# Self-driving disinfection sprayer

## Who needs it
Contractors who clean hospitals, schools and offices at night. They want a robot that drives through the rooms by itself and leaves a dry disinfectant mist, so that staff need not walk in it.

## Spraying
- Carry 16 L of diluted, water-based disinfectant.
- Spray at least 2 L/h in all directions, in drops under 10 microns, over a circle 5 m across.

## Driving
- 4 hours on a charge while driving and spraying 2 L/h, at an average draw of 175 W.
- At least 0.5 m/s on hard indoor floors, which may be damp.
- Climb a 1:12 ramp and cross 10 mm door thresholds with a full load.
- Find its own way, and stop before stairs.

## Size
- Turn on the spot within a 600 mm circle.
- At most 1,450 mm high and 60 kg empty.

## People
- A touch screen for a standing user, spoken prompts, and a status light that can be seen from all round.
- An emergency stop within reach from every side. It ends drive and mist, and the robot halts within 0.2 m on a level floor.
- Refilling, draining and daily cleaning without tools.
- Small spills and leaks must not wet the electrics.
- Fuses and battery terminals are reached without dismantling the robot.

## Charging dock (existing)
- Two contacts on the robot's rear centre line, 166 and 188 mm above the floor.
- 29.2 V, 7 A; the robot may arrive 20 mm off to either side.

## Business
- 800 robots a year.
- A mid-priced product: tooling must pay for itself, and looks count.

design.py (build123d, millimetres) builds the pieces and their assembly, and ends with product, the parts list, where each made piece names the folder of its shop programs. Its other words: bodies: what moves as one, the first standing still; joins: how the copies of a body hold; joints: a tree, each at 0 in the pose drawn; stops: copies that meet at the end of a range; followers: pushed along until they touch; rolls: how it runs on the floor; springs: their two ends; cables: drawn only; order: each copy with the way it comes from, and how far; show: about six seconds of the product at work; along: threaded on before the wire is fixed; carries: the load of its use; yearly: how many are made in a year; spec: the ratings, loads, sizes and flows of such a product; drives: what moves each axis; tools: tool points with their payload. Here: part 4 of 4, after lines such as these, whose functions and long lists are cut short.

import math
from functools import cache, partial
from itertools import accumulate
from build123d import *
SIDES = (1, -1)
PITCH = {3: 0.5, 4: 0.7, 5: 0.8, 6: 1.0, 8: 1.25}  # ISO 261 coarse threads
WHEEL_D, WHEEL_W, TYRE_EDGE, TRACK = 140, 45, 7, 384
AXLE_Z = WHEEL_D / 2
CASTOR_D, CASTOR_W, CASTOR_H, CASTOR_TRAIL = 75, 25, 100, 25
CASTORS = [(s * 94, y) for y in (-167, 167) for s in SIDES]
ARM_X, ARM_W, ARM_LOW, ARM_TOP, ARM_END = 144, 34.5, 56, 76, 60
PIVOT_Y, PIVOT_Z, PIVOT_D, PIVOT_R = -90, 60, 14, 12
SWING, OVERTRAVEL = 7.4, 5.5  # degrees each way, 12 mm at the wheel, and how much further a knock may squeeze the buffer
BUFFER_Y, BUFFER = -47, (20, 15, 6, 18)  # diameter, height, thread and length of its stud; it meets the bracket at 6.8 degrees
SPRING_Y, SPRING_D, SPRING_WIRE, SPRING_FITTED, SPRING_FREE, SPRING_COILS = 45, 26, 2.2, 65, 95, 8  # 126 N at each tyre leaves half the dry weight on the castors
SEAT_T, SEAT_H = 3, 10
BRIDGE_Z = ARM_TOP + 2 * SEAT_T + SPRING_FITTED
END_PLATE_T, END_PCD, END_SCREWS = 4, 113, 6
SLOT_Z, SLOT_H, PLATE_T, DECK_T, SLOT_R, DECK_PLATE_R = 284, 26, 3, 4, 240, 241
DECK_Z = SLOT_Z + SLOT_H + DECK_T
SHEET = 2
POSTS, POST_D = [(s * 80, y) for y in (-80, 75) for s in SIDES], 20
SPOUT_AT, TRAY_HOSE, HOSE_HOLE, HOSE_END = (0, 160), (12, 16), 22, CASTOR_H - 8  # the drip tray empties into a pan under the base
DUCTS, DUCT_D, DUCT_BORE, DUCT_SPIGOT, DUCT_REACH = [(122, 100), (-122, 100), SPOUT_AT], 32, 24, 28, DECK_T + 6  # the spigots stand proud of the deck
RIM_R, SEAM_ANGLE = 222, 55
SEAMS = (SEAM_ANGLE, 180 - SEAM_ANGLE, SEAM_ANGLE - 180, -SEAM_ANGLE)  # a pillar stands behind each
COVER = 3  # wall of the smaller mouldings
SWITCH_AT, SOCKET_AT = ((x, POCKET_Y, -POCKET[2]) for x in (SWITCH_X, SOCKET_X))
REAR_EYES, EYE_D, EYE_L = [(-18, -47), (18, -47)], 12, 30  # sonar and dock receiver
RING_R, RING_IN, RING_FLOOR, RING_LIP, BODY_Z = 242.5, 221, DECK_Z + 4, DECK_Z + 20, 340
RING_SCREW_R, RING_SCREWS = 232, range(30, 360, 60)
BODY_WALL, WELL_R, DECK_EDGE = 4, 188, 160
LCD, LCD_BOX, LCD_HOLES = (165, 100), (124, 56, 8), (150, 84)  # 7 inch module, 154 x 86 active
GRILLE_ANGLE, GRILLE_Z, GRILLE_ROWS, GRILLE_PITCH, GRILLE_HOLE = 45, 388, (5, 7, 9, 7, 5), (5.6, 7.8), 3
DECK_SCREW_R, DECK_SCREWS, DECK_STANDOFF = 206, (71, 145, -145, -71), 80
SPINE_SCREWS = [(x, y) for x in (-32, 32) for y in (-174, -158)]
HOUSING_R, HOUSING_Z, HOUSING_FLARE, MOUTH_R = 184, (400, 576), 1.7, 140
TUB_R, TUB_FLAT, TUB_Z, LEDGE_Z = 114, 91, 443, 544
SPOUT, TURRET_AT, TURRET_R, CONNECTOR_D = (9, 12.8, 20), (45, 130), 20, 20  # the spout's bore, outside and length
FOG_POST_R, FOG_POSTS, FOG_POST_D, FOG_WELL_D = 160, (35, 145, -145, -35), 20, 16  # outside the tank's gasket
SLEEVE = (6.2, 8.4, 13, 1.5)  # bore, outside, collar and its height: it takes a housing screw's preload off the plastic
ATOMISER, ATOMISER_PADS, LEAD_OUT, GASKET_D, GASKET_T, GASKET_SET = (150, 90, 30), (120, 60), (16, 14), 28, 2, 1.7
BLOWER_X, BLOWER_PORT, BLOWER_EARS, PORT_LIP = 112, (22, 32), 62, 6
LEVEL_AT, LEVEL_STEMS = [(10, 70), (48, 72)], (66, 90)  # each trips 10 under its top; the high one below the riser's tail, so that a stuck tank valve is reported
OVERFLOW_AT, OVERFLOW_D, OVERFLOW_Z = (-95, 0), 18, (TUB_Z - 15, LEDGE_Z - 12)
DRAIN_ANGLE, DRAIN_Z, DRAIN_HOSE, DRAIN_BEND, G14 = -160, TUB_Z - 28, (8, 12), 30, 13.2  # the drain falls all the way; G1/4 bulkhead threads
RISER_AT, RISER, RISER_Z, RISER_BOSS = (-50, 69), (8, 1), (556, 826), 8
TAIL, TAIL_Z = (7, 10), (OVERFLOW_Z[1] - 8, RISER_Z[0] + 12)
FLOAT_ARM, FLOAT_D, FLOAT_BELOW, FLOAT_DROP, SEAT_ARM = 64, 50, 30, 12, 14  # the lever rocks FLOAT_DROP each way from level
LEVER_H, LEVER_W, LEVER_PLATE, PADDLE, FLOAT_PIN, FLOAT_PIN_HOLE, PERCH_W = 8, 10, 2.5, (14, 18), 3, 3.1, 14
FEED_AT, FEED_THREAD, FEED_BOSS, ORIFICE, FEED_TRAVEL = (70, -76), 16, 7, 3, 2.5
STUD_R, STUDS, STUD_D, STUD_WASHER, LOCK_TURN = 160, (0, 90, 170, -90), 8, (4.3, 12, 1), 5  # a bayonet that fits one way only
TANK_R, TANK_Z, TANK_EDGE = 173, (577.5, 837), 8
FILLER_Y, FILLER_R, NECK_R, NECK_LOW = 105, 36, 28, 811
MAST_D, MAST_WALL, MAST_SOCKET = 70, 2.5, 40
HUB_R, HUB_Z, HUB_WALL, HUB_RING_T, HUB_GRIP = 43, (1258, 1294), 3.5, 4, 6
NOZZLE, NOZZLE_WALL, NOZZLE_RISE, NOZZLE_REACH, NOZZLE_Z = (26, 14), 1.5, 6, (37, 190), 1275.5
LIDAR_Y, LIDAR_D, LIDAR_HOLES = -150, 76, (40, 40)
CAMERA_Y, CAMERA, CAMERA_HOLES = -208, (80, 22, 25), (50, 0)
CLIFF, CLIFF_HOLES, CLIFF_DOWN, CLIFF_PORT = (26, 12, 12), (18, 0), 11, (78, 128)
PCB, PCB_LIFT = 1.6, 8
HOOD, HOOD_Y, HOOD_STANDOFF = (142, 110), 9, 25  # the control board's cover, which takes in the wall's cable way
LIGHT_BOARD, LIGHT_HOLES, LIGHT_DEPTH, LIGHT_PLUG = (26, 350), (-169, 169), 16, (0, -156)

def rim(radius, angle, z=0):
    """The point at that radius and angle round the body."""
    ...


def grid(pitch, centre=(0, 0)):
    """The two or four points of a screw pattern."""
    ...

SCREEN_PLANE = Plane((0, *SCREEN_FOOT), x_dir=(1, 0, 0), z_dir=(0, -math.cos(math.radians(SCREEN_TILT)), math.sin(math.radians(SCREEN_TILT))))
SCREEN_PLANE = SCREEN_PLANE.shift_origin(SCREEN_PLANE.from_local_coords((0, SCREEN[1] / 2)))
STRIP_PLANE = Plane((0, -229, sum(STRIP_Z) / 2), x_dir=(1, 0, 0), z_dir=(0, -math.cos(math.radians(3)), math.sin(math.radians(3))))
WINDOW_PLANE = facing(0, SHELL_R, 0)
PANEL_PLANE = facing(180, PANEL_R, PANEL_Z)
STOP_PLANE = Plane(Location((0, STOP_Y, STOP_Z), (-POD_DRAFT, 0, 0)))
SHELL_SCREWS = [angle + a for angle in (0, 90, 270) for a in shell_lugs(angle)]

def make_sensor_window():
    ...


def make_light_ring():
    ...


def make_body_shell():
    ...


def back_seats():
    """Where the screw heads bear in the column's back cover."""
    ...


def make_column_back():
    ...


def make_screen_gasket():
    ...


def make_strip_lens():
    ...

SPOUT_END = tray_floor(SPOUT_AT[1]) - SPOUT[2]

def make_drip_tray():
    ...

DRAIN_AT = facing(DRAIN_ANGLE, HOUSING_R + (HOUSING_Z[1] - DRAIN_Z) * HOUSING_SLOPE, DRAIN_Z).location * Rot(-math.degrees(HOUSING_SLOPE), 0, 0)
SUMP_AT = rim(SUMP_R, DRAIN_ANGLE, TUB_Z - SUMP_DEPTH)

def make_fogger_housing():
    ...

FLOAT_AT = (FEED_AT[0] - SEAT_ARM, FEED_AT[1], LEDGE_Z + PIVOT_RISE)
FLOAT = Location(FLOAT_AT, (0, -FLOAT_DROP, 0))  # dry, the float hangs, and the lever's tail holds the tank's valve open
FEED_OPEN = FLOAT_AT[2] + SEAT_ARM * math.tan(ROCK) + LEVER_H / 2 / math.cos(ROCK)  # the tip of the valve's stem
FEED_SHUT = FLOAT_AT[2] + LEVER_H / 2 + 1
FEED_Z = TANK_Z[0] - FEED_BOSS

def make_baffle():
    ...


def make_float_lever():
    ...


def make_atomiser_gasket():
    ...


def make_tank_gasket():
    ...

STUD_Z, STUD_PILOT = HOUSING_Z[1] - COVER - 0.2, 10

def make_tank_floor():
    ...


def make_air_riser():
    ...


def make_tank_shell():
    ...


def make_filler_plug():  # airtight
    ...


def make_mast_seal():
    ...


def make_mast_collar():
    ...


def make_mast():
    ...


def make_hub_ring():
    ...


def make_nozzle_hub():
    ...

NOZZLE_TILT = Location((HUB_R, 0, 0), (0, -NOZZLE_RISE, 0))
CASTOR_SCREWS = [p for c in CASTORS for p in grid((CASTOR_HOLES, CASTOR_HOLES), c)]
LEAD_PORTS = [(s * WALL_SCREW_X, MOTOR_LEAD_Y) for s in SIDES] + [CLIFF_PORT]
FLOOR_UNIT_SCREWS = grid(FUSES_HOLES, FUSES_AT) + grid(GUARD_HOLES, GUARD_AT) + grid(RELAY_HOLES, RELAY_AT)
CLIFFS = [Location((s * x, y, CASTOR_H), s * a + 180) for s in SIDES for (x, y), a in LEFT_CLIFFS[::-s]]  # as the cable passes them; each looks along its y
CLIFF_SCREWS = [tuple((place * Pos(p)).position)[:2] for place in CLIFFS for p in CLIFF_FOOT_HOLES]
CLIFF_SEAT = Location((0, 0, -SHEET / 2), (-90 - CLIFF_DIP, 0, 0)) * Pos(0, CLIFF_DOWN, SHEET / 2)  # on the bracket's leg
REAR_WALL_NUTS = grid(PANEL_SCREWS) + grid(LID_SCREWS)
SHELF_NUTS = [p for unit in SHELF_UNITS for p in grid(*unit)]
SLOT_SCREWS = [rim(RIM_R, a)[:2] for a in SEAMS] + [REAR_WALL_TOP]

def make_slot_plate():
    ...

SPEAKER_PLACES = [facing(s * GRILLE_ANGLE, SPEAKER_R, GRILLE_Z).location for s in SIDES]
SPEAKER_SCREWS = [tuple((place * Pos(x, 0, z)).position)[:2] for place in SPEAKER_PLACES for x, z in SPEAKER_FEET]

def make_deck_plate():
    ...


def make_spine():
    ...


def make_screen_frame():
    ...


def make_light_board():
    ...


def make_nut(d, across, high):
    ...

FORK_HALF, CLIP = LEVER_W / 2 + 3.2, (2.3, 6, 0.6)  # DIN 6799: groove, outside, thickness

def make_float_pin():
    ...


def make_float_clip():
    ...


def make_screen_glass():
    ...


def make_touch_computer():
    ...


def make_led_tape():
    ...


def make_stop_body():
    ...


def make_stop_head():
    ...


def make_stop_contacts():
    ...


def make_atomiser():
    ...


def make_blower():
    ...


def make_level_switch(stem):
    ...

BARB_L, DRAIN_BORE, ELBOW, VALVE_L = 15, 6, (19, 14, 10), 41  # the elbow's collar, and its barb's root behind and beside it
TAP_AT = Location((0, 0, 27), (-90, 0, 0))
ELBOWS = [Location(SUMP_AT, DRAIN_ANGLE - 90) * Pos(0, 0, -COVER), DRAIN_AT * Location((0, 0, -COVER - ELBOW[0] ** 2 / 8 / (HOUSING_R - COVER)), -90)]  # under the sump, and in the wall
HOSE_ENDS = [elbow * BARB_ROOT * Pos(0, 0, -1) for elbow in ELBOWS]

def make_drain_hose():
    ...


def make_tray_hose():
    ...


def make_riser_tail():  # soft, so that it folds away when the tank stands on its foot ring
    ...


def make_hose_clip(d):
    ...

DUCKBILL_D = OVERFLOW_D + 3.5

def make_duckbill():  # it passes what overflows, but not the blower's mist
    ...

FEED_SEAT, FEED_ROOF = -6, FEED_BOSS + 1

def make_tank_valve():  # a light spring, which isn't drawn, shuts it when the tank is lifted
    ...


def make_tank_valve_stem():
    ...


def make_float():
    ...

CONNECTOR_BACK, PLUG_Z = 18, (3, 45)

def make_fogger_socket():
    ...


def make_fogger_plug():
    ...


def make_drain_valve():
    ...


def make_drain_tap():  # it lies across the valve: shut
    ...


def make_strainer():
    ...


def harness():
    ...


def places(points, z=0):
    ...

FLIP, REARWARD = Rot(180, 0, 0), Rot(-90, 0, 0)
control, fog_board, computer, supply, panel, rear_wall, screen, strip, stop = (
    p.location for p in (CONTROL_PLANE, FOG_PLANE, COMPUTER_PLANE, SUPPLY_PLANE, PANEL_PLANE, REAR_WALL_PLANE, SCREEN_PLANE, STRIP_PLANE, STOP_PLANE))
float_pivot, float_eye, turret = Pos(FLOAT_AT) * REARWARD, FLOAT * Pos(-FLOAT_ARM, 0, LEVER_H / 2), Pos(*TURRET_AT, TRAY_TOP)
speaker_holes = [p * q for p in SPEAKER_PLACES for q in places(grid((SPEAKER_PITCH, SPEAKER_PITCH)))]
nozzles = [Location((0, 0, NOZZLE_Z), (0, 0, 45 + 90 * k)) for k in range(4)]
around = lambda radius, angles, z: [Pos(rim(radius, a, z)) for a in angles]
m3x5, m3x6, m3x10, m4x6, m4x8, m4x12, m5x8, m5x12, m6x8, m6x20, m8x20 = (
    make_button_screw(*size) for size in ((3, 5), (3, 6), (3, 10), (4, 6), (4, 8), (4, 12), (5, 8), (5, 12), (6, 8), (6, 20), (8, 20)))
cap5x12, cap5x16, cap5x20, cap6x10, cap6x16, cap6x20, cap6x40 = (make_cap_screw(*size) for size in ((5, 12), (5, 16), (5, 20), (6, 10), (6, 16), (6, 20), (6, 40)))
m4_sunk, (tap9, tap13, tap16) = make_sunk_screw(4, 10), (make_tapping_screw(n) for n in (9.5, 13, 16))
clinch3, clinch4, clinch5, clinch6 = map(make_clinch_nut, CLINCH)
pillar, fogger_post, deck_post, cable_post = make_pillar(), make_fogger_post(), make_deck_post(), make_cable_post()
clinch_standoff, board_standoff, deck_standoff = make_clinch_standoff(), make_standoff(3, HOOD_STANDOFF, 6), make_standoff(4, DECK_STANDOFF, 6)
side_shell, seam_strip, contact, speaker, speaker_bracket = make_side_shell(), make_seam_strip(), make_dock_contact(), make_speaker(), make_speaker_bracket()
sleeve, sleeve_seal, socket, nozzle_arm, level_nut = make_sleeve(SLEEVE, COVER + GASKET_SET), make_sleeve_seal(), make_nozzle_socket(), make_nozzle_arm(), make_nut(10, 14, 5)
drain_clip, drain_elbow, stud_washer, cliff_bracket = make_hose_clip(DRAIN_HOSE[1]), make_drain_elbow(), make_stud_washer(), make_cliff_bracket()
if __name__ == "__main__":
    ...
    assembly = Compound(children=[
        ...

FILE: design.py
        WINDOW_PLANE.location * make_sensor_window(),  # Sensor window-1
        *[p * FLIP * tap16 for p in around(RIM_R, SHELL_SCREWS, CASTOR_H)],  # Shell screw
        Location() * make_slot_plate(),  # Slot plate-1
        *[p * m4_sunk for p in places(SLOT_SCREWS, SLOT_Z)],  # Slot plate screw
        *[p * deck_post for p in places(POSTS, SLOT_Z)],  # Deck post
        *[p * cable_post for p in places(DUCTS, SLOT_Z)],  # Cable post
        Location() * make_deck_plate(),  # Deck plate-1
        *[p * FLIP * m8x20 for p in around(FOG_POST_R, FOG_POSTS, DECK_Z - DECK_T)],  # Deck stud
        *[p * cap6x40 for p in places(POSTS, DECK_Z)],  # Post screw
        Location() * make_light_ring(),  # Light ring-1
        Location() * make_led_tape(),  # LED tape-1
        *[p * m4x8 for p in around(RING_SCREW_R, RING_SCREWS, RING_FLOOR)],  # Ring screw
        Location() * make_spine(),  # Spine-1
        *[p * m4x6 for p in places(SPINE_SCREWS, DECK_Z + SHEET)],  # Spine screw
        *[p * speaker_bracket for p in SPEAKER_PLACES],  # Speaker bracket
        *[p * m4x6 for p in places(SPEAKER_SCREWS, DECK_Z + SHEET)],  # Speaker bracket screw
        *[p * speaker for p in SPEAKER_PLACES],  # Speaker
        *[p * Pos(0, 0, -SHEET) * FLIP * clinch3 for p in speaker_holes],  # Speaker nut
        *[p * Pos(0, 0, 1) * m3x6 for p in speaker_holes],  # Speaker screw
        *[p * deck_standoff for p in around(DECK_SCREW_R, DECK_SCREWS, DECK_Z)],  # Deck standoff
        Location() * make_body_shell(),  # Body shell-1
        *[p * m4x8 for p in around(DECK_SCREW_R, DECK_SCREWS, DECK_Z + DECK_STANDOFF + COVER)],  # Deck screw
        screen * make_screen_gasket(),  # Screen gasket-1
        screen * make_screen_glass(),  # Screen glass-1
        screen * make_touch_computer(),  # Touch computer-1
        screen * Pos(0, 0, -BODY_WALL - SHEET) * make_screen_frame(),  # Screen frame-1
        *[screen * p * FLIP * m3x5 for p in places(grid(LCD_HOLES), -BODY_WALL - SHEET)],  # Screen screw
        strip * make_strip_lens(),  # Strip lens-1
        strip * Pos(0, 0, -LIGHT_DEPTH - PCB) * make_light_board(),  # Light board-1
        *[strip * Pos(0, y, -LIGHT_DEPTH - PCB) * FLIP * tap9 for y in LIGHT_HOLES],  # Light board screw
        stop * make_stop_body(),  # Emergency stop body-1
        stop * make_stop_head(),  # Emergency stop head-1
        stop * Pos(0, 0, -COVER) * FLIP * make_nut(22, 26, 6),  # Emergency stop nut-1
        stop * make_stop_contacts(),  # Emergency stop contacts-1
        Location() * make_column_back(),  # Column back-1
        *[Pos(p) * REARWARD * tap13 for p in back_seats()],  # Column screw
        Location() * make_drip_tray(),  # Drip tray-1
        Pos(SPOUT_AT) * make_tray_hose(),  # Tray hose-1
        Pos(*SPOUT_AT, SPOUT_END + SPOUT[2] - 4) * make_hose_clip(TRAY_HOSE[1]),  # Tray hose clip-1
        turret * make_fogger_socket(),  # Fogger socket-1
        turret * Pos(0, 0, -COVER) * FLIP * make_nut(CONNECTOR_D, 24, 4),  # Fogger socket nut-1
        turret * make_fogger_plug(),  # Fogger plug-1
        *[p * fogger_post for p in around(FOG_POST_R, FOG_POSTS, DECK_Z)],  # Fogger post
        Location() * make_fogger_housing(),  # Fogger housing-1
        *[p * sleeve_seal for p in around(FOG_POST_R, FOG_POSTS, LEDGE_Z)],  # Housing seal
        *[p * sleeve for p in around(FOG_POST_R, FOG_POSTS, LEDGE_Z + GASKET_SET)],  # Housing sleeve
        *[p * m6x20 for p in around(FOG_POST_R, FOG_POSTS, LEDGE_Z + GASKET_SET + SLEEVE[3])],  # Housing screw
        Pos(0, 0, TUB_Z) * make_atomiser_gasket(),  # Atomiser gasket-1
        Pos(0, 0, TUB_Z + GASKET_SET) * make_atomiser(),  # Atomiser-1
        Pos(0, 0, TUB_Z - COVER) * FLIP * make_nut(LEAD_OUT[0], 27, 5),  # Atomiser nut-1
        Pos(BLOWER_X, 0, LEDGE_Z - COVER) * make_blower(),  # Blower-1
        Pos(0, 0, LEDGE_Z) * make_baffle(),  # Baffle-1
        *[p * m4x12 for p in places(grid((0, BLOWER_EARS), (BLOWER_X, 0)), LEDGE_Z + SHEET)],  # Blower screw
        FLOAT * make_float_lever(),  # Float lever-1
        float_eye * Pos(0, 0, -LEVER_PLATE) * make_float(),  # Float-1
        float_eye * m4x8,  # Float screw-1
        float_pivot * make_float_pin(),  # Float pin-1
        float_pivot * Location((0, 0, FORK_HALF), (0, 0, 90)) * make_float_clip(),  # Float clip-1
        Pos(*LEVEL_AT[0], TUB_Z) * make_level_switch(LEVEL_STEMS[0]),  # Low level switch-1
        Pos(*LEVEL_AT[1], TUB_Z) * make_level_switch(LEVEL_STEMS[1]),  # High level switch-1
        *[p * FLIP * level_nut for p in places(LEVEL_AT, TUB_Z - COVER)],  # Level switch nut
        Pos(*OVERFLOW_AT, TUB_Z - COVER - 1) * make_duckbill(),  # Overflow valve-1
        Pos(*OVERFLOW_AT, TUB_Z - COVER - 2) * make_hose_clip(DUCKBILL_D),  # Overflow clip-1
        Pos(SUMP_AT) * make_nut(G14, 17, 5),  # Drain elbow nut-1
        Location() * make_drain_hose(),  # Drain hose-1
        *[end * drain_clip for end in HOSE_ENDS],  # Drain hose clip
        *[p * drain_elbow for p in ELBOWS],  # Drain elbow
        DRAIN_AT * make_drain_valve(),  # Drain valve-1
        DRAIN_AT * TAP_AT * make_drain_tap(),  # Drain tap-1
        Pos(0, 0, HOUSING_Z[1]) * make_tank_gasket(),  # Tank gasket-1
        Location() * make_tank_floor(),  # Tank floor-1
        Location() * make_tank_shell(),  # Tank shell-1
        Pos(*RISER_AT, RISER_Z[0]) * make_air_riser(),  # Air riser-1
        Pos(RISER_AT) * make_riser_tail(),  # Riser tail-1
        Pos(*RISER_AT, TAIL_Z[1] - 1) * make_hose_clip(TAIL[1]),  # Riser clip-1
        *[p * FLIP * stud_washer for p in around(STUD_R, STUDS, STUD_Z)],  # Stud washer
        *[p * FLIP * tap9 for p in around(STUD_R, STUDS, STUD_Z - STUD_WASHER[2])],  # Stud screw
        Pos(*FEED_AT, FEED_Z) * make_tank_valve(),  # Tank valve-1
        Pos(*FEED_AT, FEED_OPEN) * make_tank_valve_stem(),  # Tank valve stem-1
        Pos(0, FILLER_Y, NECK_LOW) * make_strainer(),  # Strainer-1
        Pos(0, FILLER_Y, TANK_Z[1]) * make_filler_plug(),  # Filler plug-1
        Pos(0, 0, TANK_Z[1]) * make_mast_seal(),  # Mast seal-1
        Pos(0, 0, TANK_Z[1]) * make_mast_collar(),  # Mast collar-1
        Pos(0, 0, TANK_Z[1] - MAST_SOCKET) * make_mast(),  # Mast-1
        Pos(0, 0, HUB_Z[0]) * make_hub_ring(),  # Hub ring-1
        Location((0, 0, HUB_Z[0]), (0, 0, 45)) * make_nozzle_hub(),  # Nozzle hub-1
        *[n * socket for n in nozzles],  # Nozzle socket
        *[n * NOZZLE_TILT * Pos(NOZZLE_REACH[0] - HUB_R, 0, 0) * nozzle_arm for n in nozzles],  # Nozzle arm
    ])


# ---------------------------------------------------------------- product

def made(material, finish, *names, **more):
    return {name: {"folder": name.lower().replace(" ", "_"), "material": material, "finish": finish, **more} for name in names}


def bought(what, *names, **more):
    return {name: {"bought": what, **more} for name in names}


def unit(what, name, material, finish, grams, *threads):
    return {name: {"bought": what, "material": material, "finish": finish, "grams": grams, "threads": list(threads)}}


def thread(male, d, pitch, low, high, at=(0, 0)):
    return {"male": male, "d": d, "pitch": pitch, "from": [*at, low], "to": [*at, high]}


def standoff(name, d, length, grams):
    return unit(f"hexagon standoff M{d} x {length}, male-female", name, "brass", "nickel", grams, thread(True, d, PITCH[d], -6, 0), thread(False, d, PITCH[d], length - 2 * d, length))


def copies(name, first, last):
    return [f"{name}-{k}" for k in range(first, last + 1)]


def of_side(k, *names, each=1):
    """The copies of those pieces on side k: 1 is left, 2 right."""
    return [copy for name in names for copy in copies(name, (k - 1) * each + 1, k * each)]


def put(names, way=None, travel=None, path=None):
    step = {"put": [names] if isinstance(names, str) else names}
    return step | ({"path": path} if path else {"from": way, "travel": travel} if way else {})


def group(name, *steps):
    return {"group": name, "steps": list(steps)}


ABOVE, BELOW, FRONT, REAR = [0, 0, 1], [0, 0, -1], [0, -1, 0], [0, 1, 0]
WHITE, BLACK, GLOW, STEEL = "white plastic", "black plastic", "#45f0f0 plastic", "mild steel S235"
STAINLESS = {"material": "stainless steel 316", "finish": "stainless steel"}
CASTOR = "swivel castor, top plate 60 x 60, 75 x 25 polyurethane, 75 kg"
MOTOR = "frameless outer-rotor brushless motor 94 x 22, 24 V 100 W, 5 N m, Hall sensors"
ENCODER = "magnetic encoder ring and reader, 1024 lines, with Hall sensor board"
SCREEN_UNIT = "7 inch touch computer with Wi-Fi and audio amplifier, 12 V 8 W"
STOP_UNIT = "latching mushroom emergency stop switch for a 22 mm hole, 2 NC, 10 A"
SWITCH_UNIT, SOCKET_UNIT = "battery isolator switch 22 mm, 48 V 50 A", "GX16 charge socket, 2 poles, 7 A"
VALVE_UNIT, COLLAR_UNIT = "mini ball valve G1/4 female, PP, 8 mm barb", "flanged brass spacer sleeve for M4, 7 x 3, collar 10 x 1.5"
FEED_UNIT = "spring-closed tank outlet valve M16 x 1.5, PP with EPDM seals, 3 mm orifice, opens at 0.4 N"
CONNECTOR = "keyed circular panel connector M20, IP67, 8 poles, 60 V 5 A"
WHEEL_SIDES = list(zip((1, 2), SIDES, ("left", "right")))
CASTOR_NAMES = ("front left", "front right", "rear left", "rear right")

pieces = {
    **made(STEEL, "black paint", "Base plate", "Pivot bracket", "Spring bridge", "Deck plate"),
    **made(STEEL, "#3c3c3e paint", "Slot plate"),
    **made(STEEL, "zinc steel", "Left wall", "Right wall", "Rear wall", "Shelf", "Lidar carrier", "Cliff bracket", "Battery strap", "Spine", "Speaker bracket", "Screen frame", "Axle cap"),
    **made("aluminium 6061-T6", "black anodised aluminium", "Suspension arm", "Motor drum", "End plate", "Deck post", "Fogger post"),
    **made("aluminium 6061-T6", "aluminium", "Pillar"),
    **made("steel C45", "blackened steel", "Axle"),
    **made("stainless steel 303", "stainless steel", "Pivot sleeve"),
    **made("spring steel", "zinc steel", "Suspension spring"),
    **made("acetal (POM)", WHITE, "Spring seat"),
    **made("acetal (POM)", BLACK, "Cable post"),
    **made("brass C260", "nickel", "Dock contact"),
    **made("ABS", WHITE, "Front shell", "Side shell", "Rear shell", "Seam strip", "Body shell", "Column back"),
    **made("ABS", "#5c636a plastic", "Skirt"),
    **made("ABS", "#48484a plastic", "Wheel cap"),
    **made("ABS V0", BLACK, "Charge panel", "Board cover"),
    **made("PC", "#3a3a3c plastic", "Sensor window"),
    **made("PC", GLOW, "Light ring", "Strip lens"),
    **made("PP", WHITE, "Fogger housing", "Drip tray", "Baffle", "Tank floor", "Tank shell", "Float lever", "Nozzle hub", "Air riser"),
    **made("PP", BLACK, "Catch pan"),
    **made("PP", "#b4b4b4 plastic", "Mast collar"),
    **made("PVC", WHITE, "Mast", "Nozzle arm"),
    **made("rubber NR", "black rubber", "Tyre"),
    **made("rubber EPDM", "black rubber", "Atomiser gasket", "Mast seal", "Hub ring", "Nozzle socket"),
    **made("silicone", "white rubber", "Filler plug"),
    **made("foam", "dark grey foam", "Tank gasket", "Screen gasket", "Battery pad"),
    **made("FR4", "green", "Control board", "Fogger board", "Light board"),
    # Machine screws come with a dry lock: adhesive, or a nylon patch in the sizes that also pass through plastics.
    **bought("ISO7380 M3x5, locking patch", "Screen screw"),
    **bought("ISO7380 M3x6, locking patch", "Board cover screw", "Fogger board screw", "Speaker screw", "Cliff sensor screw"),
    **bought("ISO7380 M3x10, thread lock", "End plate screw"),
    **bought("ISO7380 M4x6, thread lock", "Floor unit screw", "Spine screw", "Speaker bracket screw"),
    **bought("ISO7380 M4x8, locking patch", "Skirt screw", "Shelf screw", "Shelf unit screw", "Camera screw", "Lidar screw", "Carrier screw", "Wall unit screw", "Ring screw",
             "Deck screw", "Cliff bracket screw", "Charge panel screw", "Rear shell screw"),
    **bought("ISO7380 M4x10, thread lock", "Pan stud screw"),
    **bought("ISO7380 M4x8, locking patch", "Float screw", **STAINLESS),
    **bought("ISO7380 M4x12, locking patch", "Blower screw", **STAINLESS),
    **bought("ISO7380 M5x8, thread lock", "Wall screw"),
    **bought("ISO7380 M5x12, thread lock", "Strap screw"),
    **bought("ISO7380 M6x8, thread lock", "Castor screw"),
    **bought("ISO7380 M6x20, locking patch", "Housing screw", **STAINLESS),
    **bought("ISO7380 M8x20, thread lock", "Deck stud"),
    **bought("ISO10642 M4x10, thread lock", "Slot plate screw", finish="blackened steel"),
    **bought("ISO4762 M5x12, thread lock", "Axle cap screw"),
    **bought("ISO4762 M5x16, locking patch", "Lower seat screw"),
    **bought("ISO4762 M5x20", "Upper seat screw"),
    **bought("ISO4762 M6x10, thread lock", "Bridge screw"),
    **bought("ISO4762 M6x16, thread lock", "Front bracket screw"),
    **bought("ISO4762 M6x20, thread lock", "Rear bracket screw"),
    **bought("ISO4762 M6x40, thread lock", "Post screw"),
    **bought("ISO4762 M8x55", "Pivot screw"),
    **unit("knurled thumb screw M4 x 8, with collar, head 16 x 9.5", "Pan screw", "stainless steel 316", "stainless steel", 8, thread(True, 4, 0.7, -8, 0)),
    **bought("TAPPING 3.5x9.5", "Light board screw"),
    **bought("TAPPING 3.5x9.5", "Stud screw", **STAINLESS),
    **unit("large washer ISO 7093 M4, 12 x 1", "Stud washer", "stainless steel 316", "stainless steel", 0.8),
    **bought("TAPPING 3.5x13", "Column screw"),
    **bought("TAPPING 3.5x16", "Shell screw"),
    **bought("CLINCH M3", "Speaker nut"),
    **bought("CLINCH M4", "Shelf nut", "Shelf unit nut", "Carrier nut", "Wall unit nut", "Rear wall nut", "Slot plate nut"),
    **bought("CLINCH M5", "Strap nut"),
    **bought("CLINCH M6", "Bracket nut", "Wall nut"),
    **bought("STANDOFF M3x10", "Control standoff", "Fogger standoff"),
    **bought("STUD M4x8", "Shelf stud"),
    **bought("STUD M4x16", "Contact stud"),
    **bought("ISO4032 M4", "Contact nut"),
    **unit("spring lock washer M4, DIN 127 B, 4.1 x 7.6 x 0.9", "Contact washer", "spring steel", "zinc steel", 0.2),
    **unit("bare ring terminal 2.5 mm2, M4", "Contact lug", "copper", "tin", 1.2),
    **unit(COLLAR_UNIT, "Contact sleeve", "brass", "nickel", 1.4),
    **unit(COLLAR_UNIT, "Pan stud", "brass", "nickel", 1.4),
    **bought("ISO7040 M5", "Seat nut"),
    **bought("ISO7040 M8", "Pivot nut"),
    **unit("flanged compression limiter for M6, 8.4 x 4.7", "Housing sleeve", "stainless steel 316", "stainless steel", 2.2),
    **unit("EPDM sealing washer 8.4 x 13 x 2", "Housing seal", "rubber EPDM", "black rubber", 0.2),
    **bought("ISO2338 5x8", "Bracket dowel"),
    **bought("ISO2338 6x45", "Droop pin"),
    **bought("DIN6799 2.3", "Float clip", flexible=True, **STAINLESS),
    **unit("headed pin 3 x 18.5, grooved for a retaining clip", "Float pin", "stainless steel 316", "stainless steel", 1.2),
    **bought("BEARING 6202", "Inboard bearing inner ring", "Inboard bearing outer ring"),
    **bought("BEARING 6001", "Outboard bearing inner ring", "Outboard bearing outer ring"),
    **unit("flanged polymer bush 14 x 16 x 12", "Pivot bush", "PA6", "dark grey plastic", 1),
    **unit("rubber buffer 20 x 15, one M6 x 18 stud", "Bump buffer", "rubber", "black rubber", 13, thread(True, 6, 1, -BUFFER[3], 0)),
    **unit("push-in rubber grommet 16 x 12 x 2", "Grommet", "rubber", "black rubber", 1),
    **unit("push-in rubber grommet 10 x 6 x 6", "Lead grommet", "rubber", "black rubber", 1),
    **unit("push-in rubber grommet 22 x 18 x 6", "Hose grommet", "rubber", "black rubber", 2),
    **unit("oblong rubber grommet 76 x 20 x 2", "Slot grommet", "rubber", "black rubber", 3),
    **unit("silicone sleeving 7 x 6", "Lead sleeve", "silicone", "black rubber", 0.2),
    **standoff("Cover standoff", 3, HOOD_STANDOFF, 5.5),
    **standoff("Deck standoff", 4, DECK_STANDOFF, 28),
    **unit(CASTOR, "Castor plate", "steel", "black paint", 120),
    **unit(CASTOR, "Castor fork", "steel", "black paint", 200),
    **unit(CASTOR, "Castor wheel", "PA6", "black rubber", 95),  # a hard polyurethane tread on a nylon hub
    **unit(MOTOR, "Motor stator", "electrical steel", "steel", 760),
    **unit(MOTOR, "End winding", "copper", "copper", 60),
    **unit(MOTOR, "Motor rotor", "steel and NdFeB", "nickel", 275),
    **unit(ENCODER, "Hall and encoder board", "FR4", "green", 5),
    **unit(ENCODER, "Encoder ring", "steel", "blackened steel", 16),
    **unit("LiFePO4 battery 25.6 V 28 Ah with protection board, thermistor and 40 A fuse", "Battery", "ABS V0", "#2858a8 plastic", 7000),
    **unit("two-channel brushless servo driver 24 V, 2 x 15 A, CAN", "Wheel driver", "aluminium", "black anodised aluminium", 430),
    **unit("power relay 24 V coil, 40 A", "Power relay", "PBT", BLACK, 40),
    **unit("three-pole changeover relay 24 V coil, 16 A", "Brake relay", "PBT", BLACK, 80),
    **unit("time-of-flight cliff sensor, 2 to 100 cm, 8 degree beam, 100 Hz, CAN in and out, IP65, 5 V 0.2 W", "Cliff sensor", "ABS", BLACK, 5,
           *[thread(False, 3, 0.5, 0, 6, p) for p in grid(CLIFF_HOLES)]),
    **unit("ultrasonic range sensor M12, 2 to 100 cm, 5 V 0.1 W", "Rear sonar", "PBT", BLACK, 12, thread(True, EYE_D, 1, -EYE_L, 0)),
    **unit("infrared dock beacon receiver M12, 5 V", "Dock receiver", "PBT", BLACK, 8, thread(True, EYE_D, 1, -EYE_L, 0)),
    **unit("plastic panel nut M12 x 1", "Rear sensor nut", "PA6", BLACK, 0.6, thread(False, EYE_D, 1, 0, 4)),
    **unit("six-way blade fuse block with two feeds and a negative bus, 32 V 60 A", "Fuse block", "PBT", "dark grey plastic", 110),
    **unit("charge guard: ideal diode with a 10 A fuse, 32 V", "Charge guard", "aluminium", "black anodised aluminium", 80),
    **unit("fanless navigation computer with inertial sensor, 12 V 15 W", "Navigation computer", "aluminium", "aluminium", 480),
    **unit("DC converter 24 V to 12 V, 5 A", "12 V converter", "aluminium", "aluminium", 110),
    **unit("DC converter 24 V to 48 V, 3 A", "48 V converter", "aluminium", "aluminium", 300),
    **unit("2D lidar scanner, 25 m, 5 V 2 W", "Lidar", "PC", BLACK, 190, *[thread(False, 4, 0.7, 0, 8, p) for p in grid(LIDAR_HOLES)]),
    **unit("USB depth camera, 5 V 2.5 W", "Depth camera", "aluminium", "black anodised aluminium", 70, *[thread(False, 4, 0.7, 0, 8, p) for p in grid(CAMERA_HOLES)]),
    **unit(SCREEN_UNIT, "Screen glass", "glass", "#0c1840 paint", 105),
    **unit(SCREEN_UNIT, "Touch computer", "aluminium", "aluminium", 250, *[thread(False, 3, 0.5, -BODY_WALL, 0, p) for p in grid(LCD_HOLES)]),
    **unit("voice speaker, 52 mm square frame, neodymium, 8 ohm 5 W", "Speaker", "steel", "black paint", 50),
    **unit("LED tape 10 mm, cyan, 24 V 7 W", "LED tape", "polyimide", WHITE, 30),
    **unit(STOP_UNIT, "Emergency stop body", "PA6", "yellow plastic", 14, thread(True, 22, 1.5, -13, 0)),
    **unit(STOP_UNIT, "Emergency stop head", "PA6", "red plastic", 14),
    **unit(STOP_UNIT, "Emergency stop nut", "PA6", "grey plastic", 4, thread(False, 22, 1.5, 0, 6)),
    **unit(STOP_UNIT, "Emergency stop contacts", "PA6", "grey plastic", 28),
    **unit(SWITCH_UNIT, "Main switch", "PA6", "red plastic", 35, thread(True, 22, 1.5, -13, 0)),
    **unit(SWITCH_UNIT, "Main switch knob", "PA6", "red plastic", 2),
    **unit(SWITCH_UNIT, "Main switch nut", "PA6", BLACK, 2, thread(False, 22, 1.5, 0, 4)),
    **unit(SOCKET_UNIT, "Charge socket", "zinc", "nickel", 12, thread(True, 16, 1, -11, 0)),
    **unit(SOCKET_UNIT, "Charge socket nut", "zinc", "nickel", 2, thread(False, 16, 1, 0, 3)),
    **unit("ultrasonic atomiser, six 20 mm discs, 1.7 MHz, 48 V 120 W, 2.5 L/h", "Atomiser", "stainless steel 316", "stainless steel", 1250,
           thread(True, LEAD_OUT[0], 1.5, -LEAD_OUT[1], 0)),
    **unit("lock nut M16 x 1.5", "Atomiser nut", "stainless steel 316", "stainless steel", 17, thread(False, LEAD_OUT[0], 1.5, 0, 5)),
    **unit(CONNECTOR, "Fogger socket", "PA6", BLACK, 14, thread(True, CONNECTOR_D, 1, -12, 0), thread(True, CONNECTOR_D, 1, PLUG_Z[0], PLUG_Z[0] + 10)),
    **unit(CONNECTOR, "Fogger socket nut", "PA6", BLACK, 1, thread(False, CONNECTOR_D, 1, 0, 4)),
    **unit("keyed circular cable plug M20, IP67, 8 poles, 60 V 5 A", "Fogger plug", "PA6", BLACK, 20, thread(False, CONNECTOR_D, 1, PLUG_Z[0], PLUG_Z[0] + 12)),
    **unit("waterproof brushless blower 75 mm, 24 V 7 W", "Blower", "PBT", BLACK, 110, *[thread(False, 4, 0.7, -7, 0, p) for p in grid((0, BLOWER_EARS))]),
    **unit("float level switch M10 x 66, PP, with seal", "Low level switch", "PP", WHITE, 14, thread(True, 10, 1.5, -13, 0)),
    **unit("float level switch M10 x 90, trips at 80 mm, PP, with seal", "High level switch", "PP", WHITE, 16, thread(True, 10, 1.5, -13, 0)),
    **unit("plastic panel nut M10", "Level switch nut", "PP", WHITE, 0.5, thread(False, 10, 1.5, 0, 5)),
    **unit("back nut G1/4, PP", "Drain elbow nut", "PP", "grey plastic", 1, thread(False, G14, 1.337, 0, 5)),
    **unit("bulkhead elbow G1/4 male, PP, with seal, 8 mm barb", "Drain elbow", "PP", "grey plastic", 4, thread(True, G14, 1.337, 0, 12)),
    **unit(VALVE_UNIT, "Drain valve", "PP", "dark grey plastic", 12, thread(False, G14, 1.337, 0, 11)),
    **unit(VALVE_UNIT, "Drain tap", "PP", "dark grey plastic", 3),
    **unit("silicone hose 8 x 12, 152 long", "Drain hose", "silicone", "white rubber", 13),
    **unit("silicone hose 12 x 16, 257 long", "Tray hose", "silicone", "white rubber", 26),
    **unit("silicone hose 7 x 10, 44 long", "Riser tail", "silicone", "white rubber", 2),
    **unit("ear clip for a 10 mm hose", "Riser clip", "stainless steel 316", "stainless steel", 1.2),
    **unit("silicone duckbill valve for an 18 mm spigot, opens at 5 mbar", "Overflow valve", "silicone", "white rubber", 4),
    **unit("ear clip for a 12 mm hose", "Drain hose clip", "stainless steel 316", "stainless steel", 1.5),
    **unit("ear clip for a 16 mm hose", "Tray hose clip", "stainless steel 316", "stainless steel", 2),
    **unit("ear clip for a 21 mm hose", "Overflow clip", "stainless steel 316", "stainless steel", 2.5),
    **unit(FEED_UNIT, "Tank valve", "PP", "grey plastic", 3, thread(True, FEED_THREAD, 1.5, 0, FEED_BOSS + COVER)),
    **unit(FEED_UNIT, "Tank valve stem", "PP", "grey plastic", 0.3),
    **unit("sealed ball float 50 mm, PP, M4 socket", "Float", "PP", WHITE, 25, thread(False, 4, 0.7, -8, 0)),
    **unit("basket strainer 55 x 45, PP mesh", "Strainer", "PP", "grey plastic", 4),
}

bodies = {"frame": ["Base plate-1"], "float": ["Float lever-1", "Float-1", "Float screw-1"], "valve stem": ["Tank valve stem-1"],
          "stop head": ["Emergency stop head-1"], "knob": ["Main switch knob-1"], "tap": ["Drain tap-1"]}
joints, stops, springs, drives, drive_steps = [], [], [], [], []
joins = [
    # Clinch nuts, studs and standoffs are pressed in until the sheet flows into their grooves, which aren't drawn
    *[[f"Wall nut-{k}", "Left wall-1" if k % 2 else "Right wall-1", "press"] for k in range(1, 5)],
    *[[nut, sheet, "press"] for name, count, sheet in (
        ("Strap nut", 4, "Battery strap-1"), ("Control standoff", 4, "Left wall-1"), ("Wall unit nut", 6, "Right wall-1"), ("Shelf nut", 4, "Shelf-1"),
        ("Shelf unit nut", len(SHELF_NUTS), "Shelf-1"), ("Carrier nut", 2, "Shelf-1"), ("Fogger standoff", 4, "Shelf-1"), ("Rear wall nut", len(REAR_WALL_NUTS), "Rear wall-1"),
        ("Slot plate nut", 1, "Rear wall-1")) for nut in copies(name, 1, count)],
    *[[stud, f"Dock contact-{k}", "press"] for k in (1, 2) for stud in of_side(k, "Contact stud", each=2)],
    *[[dowel, "Base plate-1", "press"] for dowel in copies("Bracket dowel", 1, 4)],
    *[[grommet, "Base plate-1", "snap"] for grommet in [*copies("Lead grommet", 1, len(LEAD_PORTS)), "Hose grommet-1"]],
    ["Battery pad-1", "Battery strap-1", "glue"], ["Screen gasket-1", "Body shell-1", "glue"],
    ["Sensor window-1", "Front shell-1", "glue"], ["Strip lens-1", "Body shell-1", "glue"], ["LED tape-1", "Light ring-1", "glue"],
    ["Tank shell-1", "Tank floor-1", "weld"], ["Mast collar-1", "Tank shell-1", "weld"],  # on a hot plate, so nothing turns on the mast seal
    ["Air riser-1", "Tank floor-1", "weld"],  # with hot gas, round the mouth of its boss
    ["Tank gasket-1", "Fogger housing-1", "rests"], ["Tank floor-1", "Tank gasket-1", "rests"], ["Strainer-1", "Tank shell-1", "rests"], ["Drip tray-1", "Deck plate-1", "rests"],
    ["Float clip-1", "Float pin-1", "clamp"],
    *[join for clip, hose, spigot in (("Tray hose clip-1", "Tray hose-1", "Drip tray-1"), ("Overflow clip-1", "Overflow valve-1", "Fogger housing-1"),
                                      ("Drain hose clip-1", "Drain hose-1", "Drain elbow-1"), ("Drain hose clip-2", "Drain hose-1", "Drain elbow-2"),
                                      ("Riser clip-1", "Riser tail-1", "Air riser-1"))
      for join in ([hose, spigot, "press"], [clip, hose, "clamp"])],
    # These are push fits in rubber, which a hand pulls apart for filling and cleaning
    ["Filler plug-1", "Tank shell-1", "press"], ["Mast-1", "Mast seal-1", "press"], ["Hub ring-1", "Mast-1", "press"], ["Nozzle hub-1", "Hub ring-1", "press"],
    *[[f"Nozzle socket-{k}", "Nozzle hub-1", "press"] for k in range(1, 5)],
    *[[f"Nozzle arm-{k}", f"Nozzle socket-{k}", "press"] for k in range(1, 5)],
]

for k, s, name in WHEEL_SIDES:
    one = lambda piece: f"{piece}-{k}"
    out, inward = [s, 0, 0], [-s, 0, 0]
    bushes, (low_seat, high_seat) = (of_side(k, n, each=2) for n in ("Pivot bush", "Spring seat"))
    bodies[f"{name} arm"] = [*of_side(k, "Suspension arm", "Axle", "Lead sleeve", "Axle cap", "Droop pin", "Bump buffer", "Motor stator", "Hall and encoder board",
                                      "Inboard bearing inner ring", "Outboard bearing inner ring"),
                             *of_side(k, "End winding", each=2), *of_side(k, "Axle cap screw", each=4), *bushes, low_seat, one("Lower seat screw")]
    bodies[f"{name} wheel"] = [*of_side(k, "Motor drum", "Motor rotor", "End plate", "Encoder ring", "Tyre", "Wheel cap", "Inboard bearing outer ring", "Outboard bearing outer ring"),
                               *of_side(k, "End plate screw", each=END_SCREWS)]
    joints += [{"name": f"{name} suspension", "type": "hinge", "on": "frame", "moves": f"{name} arm", "at": [s * ARM_X, PIVOT_Y, PIVOT_Z], "axis": [1, 0, 0],
                "range": [-SWING, SWING]},
               {"name": f"{name} wheel", "type": "hinge", "on": f"{name} arm", "moves": f"{name} wheel", "at": [s * TRACK / 2, 0, AXLE_Z], "axis": [1, 0, 0]}]
    stops += [{"joint": f"{name} suspension", "at": -SWING, "between": [one("Droop pin"), one("Pivot bracket")]},
              {"joint": f"{name} suspension", "at": SWING, "between": [one("Bump buffer"), one("Pivot bracket")]}]
    springs.append({"copy": one("Suspension spring"), "from": ["frame", [s * ARM_X, SPRING_Y, BRIDGE_Z - SEAT_T]], "to": [f"{name} arm", [s * ARM_X, SPRING_Y, ARM_TOP + SEAT_T]]})
    drives.append({"joint": f"{name} wheel", "by": [one("Motor stator"), one("Motor rotor")], "rated": 5, "peak": 10, "speed": 490, "brake": False})
    joins += [[one(a), one(b), how] for a, b, how in (
        ("Motor stator", "Axle", "press"), ("Lead sleeve", "Axle", "glue"), ("Motor rotor", "Motor drum", "glue"), ("Encoder ring", "End plate", "glue"),
        ("Hall and encoder board", "Motor stator", "glue"), ("Inboard bearing outer ring", "End plate", "press"),
        ("Outboard bearing outer ring", "Motor drum", "press"), ("Tyre", "Motor drum", "glue"), ("Wheel cap", "Motor drum", "glue"), ("Droop pin", "Suspension arm", "press"))]
    joins += [*[[bush, one("Suspension arm"), "press"] for bush in bushes],
              *[[nut, one("Pivot bracket"), "press"] for nut in of_side(k, "Bracket nut", each=2)],
              *[[nut, one("Speaker bracket"), "press"] for nut in of_side(k, "Speaker nut", each=4)],
              *[[strip, one("Side shell"), "glue"] for strip in of_side(k, "Seam strip", each=2)],
              [one("Shelf stud"), f"{name.title()} wall-1", "press"],
              *[[grommet, f"{name.title()} wall-1", "snap"] for grommet in of_side(k, "Grommet", "Slot grommet")]]
    drive_steps += [
        group(f"{name} end plate", put(one("End plate")), put(of_side(k, "Inboard bearing inner ring", "Inboard bearing outer ring"), out, 20), put(one("Encoder ring"), out, 15)),
        group(f"{name} drum", put(one("Motor drum")), put(of_side(k, "Outboard bearing inner ring", "Outboard bearing outer ring"), inward, 45), put(one("Motor rotor"), inward, 40)),
        group(f"{name} motor", put(one("Axle")), put(one("Lead sleeve"), REAR, 15), put([one("Motor stator"), *of_side(k, "End winding", each=2)], out, 40), put(one("Hall and encoder board"), inward, 60),
              put(f"@{name} end plate", inward, 70), put(f"@{name} drum", out, 45), put(of_side(k, "End plate screw", each=END_SCREWS), inward, 60),
              put(one("Tyre"), out, 50), put(one("Wheel cap"), out, 10)),
        group(f"{name} arm", put(one("Suspension arm")), put(bushes[0], [1, 0, 0], 15), put(bushes[1], [-1, 0, 0], 15), put(one("Pivot sleeve"), out, 45),
              put([one("Bump buffer"), low_seat], ABOVE, 25), put(one("Lower seat screw"), ABOVE, 25)),
        group(f"{name} drive", put(one("Pivot bracket")), put(of_side(k, "Bracket nut", each=2), BELOW, 60), put(f"@{name} arm", BELOW, 60),
              put([one("Pivot screw"), one("Droop pin")], [1, 0, 0], 65), put(one("Pivot nut"), [-1, 0, 0], 20), put(f"@{name} motor", ABOVE, 110),
              put(one("Axle cap"), ABOVE, 70), put(of_side(k, "Axle cap screw", each=4), ABOVE, 75)),
        group(f"{name} bridge", put(one("Spring bridge")), put(high_seat, BELOW, 50), put(one("Upper seat screw"), BELOW, 55), put(one("Seat nut"), ABOVE, 15)),
        put(f"@{name} drive", BELOW, 150), put(one("Front bracket screw"), ABOVE, 65), put(one("Suspension spring"), ABOVE, 70), put(f"@{name} bridge", ABOVE, 50),
        put([one("Rear bracket screw"), one("Bridge screw")], ABOVE, 65)]
for k, (name, (x, y)) in enumerate(zip(CASTOR_NAMES, CASTORS), 1):
    bodies |= {f"{name} fork": [f"Castor fork-{k}"], f"{name} castor": [f"Castor wheel-{k}"]}
    joints += [{"name": f"{name} swivel", "type": "hinge", "on": "frame", "moves": f"{name} fork", "at": [x, y, CASTOR_H], "axis": ABOVE},
               {"name": f"{name} castor", "type": "hinge", "on": f"{name} fork", "moves": f"{name} castor", "at": [x, y - CASTOR_TRAIL, CASTOR_D / 2], "axis": [1, 0, 0]}]
joints += [{"name": "float valve", "type": "hinge", "on": "frame", "moves": "float", "at": list(FLOAT_AT), "axis": [0, 1, 0], "range": [0, 2 * FLOAT_DROP], "holds_by": "load"},
           {"name": "tank valve", "type": "slide", "on": "frame", "moves": "valve stem", "at": [*FEED_AT, FEED_Z], "axis": ABOVE,
            "range": [FEED_SHUT - FEED_OPEN, FEED_SHUT + FEED_TRAVEL - FEED_OPEN]},
           {"name": "stop button", "type": "slide", "on": "frame", "moves": "stop head", "at": list(STOP_PLANE.from_local_coords((0, 0, 39))), "axis": list(-STOP_PLANE.z_dir), "range": [0, 5],
            "holds_by": ["Emergency stop body-1", "Emergency stop head-1"]},
           {"name": "main switch", "type": "hinge", "on": "frame", "moves": "knob", "at": list(PANEL_PLANE.from_local_coords(SWITCH_AT)), "axis": REAR, "range": [0, 90],
            "holds_by": ["Main switch-1", "Main switch knob-1"]},
           {"name": "drain valve", "type": "hinge", "on": "frame", "moves": "tap", "at": list((DRAIN_AT * TAP_AT).position), "axis": list(Plane(DRAIN_AT).y_dir), "range": [0, 90],
            "holds_by": ["Drain valve-1", "Drain tap-1"]}]
stops += [{"joint": "float valve", "at": at, "between": ["Float lever-1", "Baffle-1"]} for at in (0, 2 * FLOAT_DROP)]

screen_out, strip_out, stop_up, drain_out, barbs_out, float_up = (
    list(plane.z_dir) for plane in (SCREEN_PLANE, STRIP_PLANE, STOP_PLANE, Plane(DRAIN_AT), -Plane(HOSE_ENDS[0]), Plane(FLOAT)))
against = lambda way: [-c for c in way]
order = [
    put("Base plate-1"), put([*copies("Bracket dowel", 1, 4), *copies("Lead grommet", 1, len(LEAD_PORTS)), "Hose grommet-1"], ABOVE, 15),
    *drive_steps,
    *[step for k, look in enumerate((list(Plane(place * CLIFF_SEAT).z_dir) for place in CLIFFS), 1) for step in (
        group(f"cliff sensor {k}", put(f"Cliff bracket-{k}"), put(f"Cliff sensor-{k}", look, 20), put(of_side(k, "Cliff sensor screw", each=2), against(look), 15)),
        put(f"@cliff sensor {k}", BELOW, 110))],
    put(copies("Cliff bracket screw", 1, len(CLIFF_SCREWS)), BELOW, 110), put("Pan stud-1", BELOW, 110), put("Pan stud screw-1", BELOW, 110),
    put(["Fuse block-1", "Charge guard-1", "Power relay-1"], ABOVE, 60), put(copies("Floor unit screw", 1, len(FLOOR_UNIT_SCREWS)), ABOVE, 60),
    put("Battery-1", ABOVE, 60), group("strap", put("Battery strap-1"), put(copies("Strap nut", 1, 4), ABOVE, 130), put("Battery pad-1", BELOW, 125)),
    put("@strap", ABOVE, 130), put(copies("Strap screw", 1, 4), BELOW, 110),
    *[step for (k, s, name), inserts in zip(WHEEL_SIDES, (copies("Control standoff", 1, 4), copies("Wall unit nut", 1, 6))) for step in (
        group(f"{name} wall", put(f"{name.title()} wall-1"), put([f"Wall nut-{k}", f"Wall nut-{k + 2}"], BELOW, 20), put(inserts, [-s, 0, 0], 55),
              put(of_side(k, "Grommet", "Slot grommet", "Shelf stud"), [s, 0, 0], 30)), put(f"@{name} wall", ABOVE, 130))],
    group("rear wall", put("Rear wall-1"), put(copies("Rear wall nut", 1, len(REAR_WALL_NUTS)), FRONT, 30), put("Slot plate nut-1", path=[[0, 0, -10], [0, -30, 0]])),
    put("@rear wall", ABOVE, 130), put(copies("Wall screw", 1, 8), ABOVE, 190),
    group("shelf", put("Shelf-1"), put(copies("Shelf unit nut", 1, len(SHELF_NUTS)) + copies("Fogger standoff", 1, 4), BELOW, 35), put(copies("Carrier nut", 1, 2), ABOVE, 15),
          *[put(of_side(k, "Shelf nut", each=2), path=[[-10 * s, 0, 0], [0, 0, -30]]) for k, s, _ in WHEEL_SIDES],
          put(["Wheel driver-1", "48 V converter-1", "Brake relay-1", "Brake relay-2", "Fogger board-1", "Depth camera-1"], ABOVE, 20),
          put(copies("Shelf unit screw", 1, len(SHELF_NUTS)) + copies("Fogger board screw", 1, 4), ABOVE, 80), put(copies("Camera screw", 1, 2), BELOW, 35)),
    put("Control board-1", [1, 0, 0], 30), put(copies("Cover standoff", 1, 4), [1, 0, 0], 30),
    put("Board cover-1", [1, 0, 0], 45), put(copies("Board cover screw", 1, 4), [1, 0, 0], 30),
    put(["Navigation computer-1", "12 V converter-1"], [-1, 0, 0], 150), put(copies("Wall unit screw", 1, 6), [-1, 0, 0], 150),
    put(copies("Pillar", 1, 4), ABOVE, 220),
    put("Slot plate-1", ABOVE, 40), put(copies("Slot plate screw", 1, len(SLOT_SCREWS)) + copies("Deck post", 1, 4) + copies("Cable post", 1, 3), ABOVE, 40),
    group("deck", put("Deck plate-1"), put(copies("Deck stud", 1, 4), BELOW, 25)), put("@deck", ABOVE, 20), put(copies("Post screw", 1, 4), ABOVE, 50),
    # Shelf and lidar go in under the deck, as they come out for repair.
    put("@shelf", FRONT, 380), *[put(of_side(k, "Shelf screw", each=2), [s, 0, 0], 30) for k, s, _ in WHEEL_SIDES],
    group("lidar", put("Lidar carrier-1"), put("Lidar-1", ABOVE, 15), put(copies("Lidar screw", 1, 4), BELOW, 15)),
    put("@lidar", path=[[0, 0, -78], [0, -140, 0]]), put(copies("Carrier screw", 1, 2), path=[[0, 0, -20], [0, -110, 0]]),
    *[step for k, s, name in WHEEL_SIDES for step in (
        group(f"{name} shell", put(f"Side shell-{k}"), *[put(f"Seam strip-{n + 1}", list(rim(-1, SEAMS[n])), 20) for n in (2 * k - 2, 2 * k - 1)]),
        put(f"@{name} shell", [s, 0, 0], 80))],
    *[group(f"dock contact {k}", put(f"Dock contact-{k}"), put(of_side(k, "Contact stud", each=2), REAR, 20)) for k in (1, 2)],
    group("charge panel", put("Charge panel-1"), put(["@dock contact 1", "@dock contact 2"], REAR, 25),
          put(["Main switch-1", "Main switch knob-1", "Charge socket-1", "Rear sonar-1", "Dock receiver-1"], REAR, 50),
          put([*copies("Contact sleeve", 1, 4), "Main switch nut-1", "Charge socket nut-1", *copies("Rear sensor nut", 1, 2)], FRONT, 50),
          *[put(copies(name, 1, count), FRONT, 50) for name, count in (("Contact lug", 2), ("Contact washer", 4), ("Contact nut", 4))]),
    put("@charge panel", REAR, 55), put(copies("Charge panel screw", 1, 4), REAR, 35),
    group("front shell", put("Front shell-1"), put("Sensor window-1", REAR, 30)), put("@front shell", FRONT, 140),
    put(copies("Shell screw", 1, len(SHELL_SCREWS)), BELOW, 125), put("Skirt-1", BELOW, 130), put(copies("Skirt screw", 1, 6), BELOW, 110),
    *[put(of_side(k, "Castor plate", "Castor fork", "Castor wheel"), BELOW, 110) for k in range(1, 5)],
    *[put([f"Castor screw-{k + 1}" for k in range(len(CASTOR_SCREWS)) if (k % 4 > 1) == (s > 0)], path=[[0, 0, -30], [4 * s, 0, 0], [0, 0, -80]]) for s in SIDES],
    group("light ring", put("Light ring-1"), put("LED tape-1", ABOVE, 25)), put("@light ring", ABOVE, 40), put(copies("Ring screw", 1, 6), ABOVE, 40),
    put("Spine-1", ABOVE, 40), put(copies("Spine screw", 1, 4), ABOVE, 40),
    *[step for k, s, name in WHEEL_SIDES for step in (
        group(f"{name} speaker bracket", put(f"Speaker bracket-{k}"), put(of_side(k, "Speaker nut", each=4), list(rim(-1, s * GRILLE_ANGLE)), 35)),
        put(f"@{name} speaker bracket", ABOVE, 40))],
    put(copies("Speaker bracket screw", 1, 4), ABOVE, 40),
    *[put(names, list(rim(1, s * GRILLE_ANGLE)), 45) for k, s, _ in WHEEL_SIDES for names in (f"Speaker-{k}", of_side(k, "Speaker screw", each=4))],
    put(copies("Deck standoff", 1, 4), ABOVE, 40),
    group("tray", put("Drip tray-1"), put("Fogger socket-1", ABOVE, 25), put("Fogger socket nut-1", BELOW, 70), put("Tray hose-1", BELOW, 40), put("Tray hose clip-1", BELOW, 270)),
    # A hand guides the tray's hose into its grommet, and the rear bay is wired, before the rear shell shuts it.
    put("@tray", path=[[0, 0, 340], [0, 430, 0]]), put("Rear shell-1", REAR, 140), put(copies("Rear shell screw", 1, 4), REAR, 30),
    put("Catch pan-1", path=[[0, 14, 0], [0, 0, -110]]), put("Pan screw-1", BELOW, 110),
    group("body", put("Body shell-1"), put("Screen gasket-1", screen_out, 30), put(["Screen glass-1", "Touch computer-1"], screen_out, 30), put("Screen frame-1", against(screen_out), 30),
          put(copies("Screen screw", 1, 4), against(screen_out), 30), put("Strip lens-1", REAR, 40), put("Light board-1", against(strip_out), 30),
          put(copies("Light board screw", 1, 2), against(strip_out), 30)),
    put("@body", ABOVE, 520), put(copies("Deck screw", 1, 4), ABOVE, 60),
    group("column back", put("Column back-1"), put(["Emergency stop body-1", "Emergency stop head-1"], stop_up, 55),
          *[put(f"Emergency stop {name}-1", path=[[-drop * c for c in stop_up], [0, -150, 0]]) for name, drop in (("nut", 14), ("contacts", 3))]),
    put("@column back", path=[[0, 100, 0], [0, 0, 700]]), put(copies("Column screw", 1, 8), REAR, 40),
    put(copies("Fogger post", 1, 4), ABOVE, 170), put("Fogger plug-1", ABOVE, 200),
    group("float", put("Float lever-1"), put("Float-1", against(float_up), 15), put("Float screw-1", float_up, 15)),
    group("baffle", put("Baffle-1"), put("@float", ABOVE, 90), put("Float pin-1", FRONT, 45), put("Float clip-1", ABOVE, 25)),
    group("drain hose", put("Drain hose-1"), put(copies("Drain hose clip", 1, 2), against(barbs_out), 35)),
    group("fogger", put("Fogger housing-1"), put(["Atomiser gasket-1", "Low level switch-1", "High level switch-1"], ABOVE, 170), put("Atomiser-1", ABOVE, 150),
          put(["Atomiser nut-1", *copies("Level switch nut", 1, 2), "Drain elbow-1", "Overflow valve-1"], BELOW, 55), put("Overflow clip-1", BELOW, 55), put("Drain elbow nut-1", ABOVE, 150),
          put("Drain elbow-2", path=[[-15 * c for c in drain_out], [0, 0, -60]]), put(["Drain valve-1", "Drain tap-1"], drain_out, 15),
          put("@drain hose", path=[[17 * c for c in barbs_out], [0, 0, -45]]),
          put("Blower-1", BELOW, 170), put("@baffle", ABOVE, 110), put(copies("Blower screw", 1, 2), ABOVE, 50), put("Tank gasket-1", ABOVE, 10)),
    put("@fogger", path=[[0, 0, 175], [0, 440, 0]]), *[put(copies(name, 1, 4), ABOVE, 60) for name in ("Housing seal", "Housing sleeve", "Housing screw")],
    group("tank", put("Tank floor-1"), put("Tank shell-1", ABOVE, 20), put("Mast seal-1", ABOVE, 10), put("Mast collar-1", ABOVE, 20),
          put(["Tank valve-1", "Tank valve stem-1"], BELOW, 35), put(copies("Stud washer", 1, 4), BELOW, 25), put(copies("Stud screw", 1, 4), BELOW, 35),
          put("Air riser-1", BELOW, 280), put("Riser tail-1", BELOW, 25), put("Riser clip-1", BELOW, 50), put("Strainer-1", ABOVE, 90), put("Filler plug-1", ABOVE, 35)),
    put("@tank", path=[[0, 0, 58], [0, 430, 0]]) | {"turn": {"at": [0, 0, TANK_Z[0]], "axis": ABOVE, "angle": -LOCK_TURN}}, put("Mast-1", ABOVE, 330),
    group("spray head", put("Nozzle hub-1"), put("Hub ring-1", BELOW, 15),
          *[put(f"{piece}-{k + 1}", list((Rot(0, 0, 45 + 90 * k) * Rot(0, -rise, 0) * Pos(1, 0, 0)).position), 25)
            for k in range(4) for piece, rise in (("Nozzle socket", 0), ("Nozzle arm", NOZZLE_RISE))]),
    put("@spray head", ABOVE, 25),
]

swivels = lambda angle: {f"{name} swivel": angle for name in CASTOR_NAMES}
product = {
    "name": "Spray disinfection mobile robot",
    "yearly": 800,
    "pieces": pieces,
    "bodies": bodies,
    "joins": joins,
    "joints": joints,
    "stops": stops,
    "followers": [{"joint": "tank valve", "between": ["Tank valve stem-1", "Float lever-1"], "toward": -1}],
    "springs": springs,
    "drives": drives,
    "rolls": {"along": FRONT, "wheels": [["left wheel", "Tyre-1"], ["right wheel", "Tyre-2"], *[[f"{name} castor", f"Castor wheel-{k}"] for k, name in enumerate(CASTOR_NAMES, 1)]]},
    "tools": [{"on": "Tank floor-1", "at": [0, 0, TANK_Z[0] + COVER], "payload_kg": 16}],
    "carries": [{"on": ["Tank floor-1"], "newtons": 160}],
    # Rails, and what hangs on them:
    #   29.2 V, 7 A         dock contacts and charge socket > charge guard (10 A fuse; its diode keeps the bare contacts dead) > the battery's charge port
    #   25.6 V, 25 A peak   battery (40 A fuse) > main switch > power relay, and the fuse block's first feed
    #   25.6 V, 21 A peak   power relay > the fuse block's second feed > wheel driver (20 A fuse), fogger board (10 A) and the control board's rail wire (1 A). Through that
    #                       wire the control board precharges this rail for half a second, by a transistor and a resettable fuse, and shuts the relay only if the rail has risen
    #   25.6 V, 0.8 A       fuse block (2 A) > control board > relay coils, LED tape, light board, and its own 5 V and 3.3 V
    #   stop button         one contact breaks the power relay's coil, the other both brake relays' coils; the control board reads both, and can drop all three
    #   12 V, 2.5 A         fuse block (3 A) > 12 V converter > navigation computer > touch computer; lidar and depth camera on the computer's 5 V
    #   5 V, 0.3 A          control board > six cliff sensors in a chain, rear sonar and dock receiver
    #   48 V, 2.5 A         fogger board > 48 V converter > fogger socket > atomiser; the blower (25.6 V, 0.3 A) and both level switches share that socket
    #   hub motors          three phases and seven Hall and encoder cores in one cable each, through the axle and by a brake relay to the wheel driver. When
    #                       that relay drops (stop button, main switch, fuse, flat battery) it takes the phases off the driver and shorts them: the motor brakes
    #   signals             control board: CAN to the wheel driver and the cliff sensors, serial to the computer and to the fogger board, which reads both level
    #                       switches; Ethernet from the computer to the touch computer, whose amplifier drives the speakers
    #   plugs               the stop circuit and the blower have latching Micro-Fit plugs, the supplies JST VH, each in a size of its own on its board; the rest are JST XH
    # The control board brakes when a cliff sensor loses the floor or falls silent, and allows 0.6 m/s forward and 0.15 m/s astern.
    "cables": harness(),  # cables of several cores are drawn as one, and without their plugs, lugs and ties
    "order": order,
    "show": [
        {"light": True, "seconds": 0.3},
        {"move": {"roll": -250}, "seconds": 1},
        {"move": swivels(180), "seconds": 0.8},
        {"move": {"roll": 250, "float valve": 2 * FLOAT_DROP}, "seconds": 1.5},
        {"move": {"roll": 350, "left suspension": SWING, "right suspension": SWING}, "seconds": 0.5},
        {"move": {"roll": 450, "left suspension": 0, "right suspension": 0, "float valve": 0}, "seconds": 0.5},
        {"move": {"roll": 700}, "seconds": 1.2},
    ],
    # Driving and spraying 2 L/h takes 175 W: atomiser 96, blower, computers, sensors, lights and relays 50, wheels 19, converters' losses 10.
    "spec": {"size": [2 * RING_R, 2 * RING_R, 1300], "grams": 50000, "volts": 25.6, "watts": 175, "run_hours": 4, "flows": [
        {"of": "water", "bar": 0.025, "in": [FEED_AT[0] + 4.2, FEED_AT[1], TANK_Z[0] + 2], "out": [FEED_AT[0] + 2, FEED_AT[1], FEED_Z + FEED_SEAT - 1.5],
         "open": {"float valve": 0}, "shut": {"float valve": FLOAT_DROP, "tank valve": FEED_SHUT - FEED_OPEN}, "bore": 1.5},
        {"of": "water", "bar": 0.01, "in": [*SUMP_AT[:2], TUB_Z - 2], "out": list((DRAIN_AT * Pos(0, 0, VALVE_L + BARB_L - 2)).position),
         "open": {"drain valve": 90}, "shut": {"drain valve": 0}, "bore": 4},
        {"of": "water", "bar": 0.002, "in": [*SPOUT_AT, SPOUT_END + SPOUT[2]], "out": [*SPOUT_AT, HOSE_END + 2], "bore": 8},
        {"of": "air", "bar": 0.025, "in": [*RISER_AT, TAIL_Z[0] + 2], "out": [*RISER_AT, RISER_Z[1] - 2], "bore": 5},
        {"of": "air", "bar": 0.002, "in": [BLOWER_X + 12, 14, LEDGE_Z - 32], "out": list(rim(NOZZLE_REACH[1] - 5, 45, NOZZLE_Z + 15)), "bore": 10}]},
}
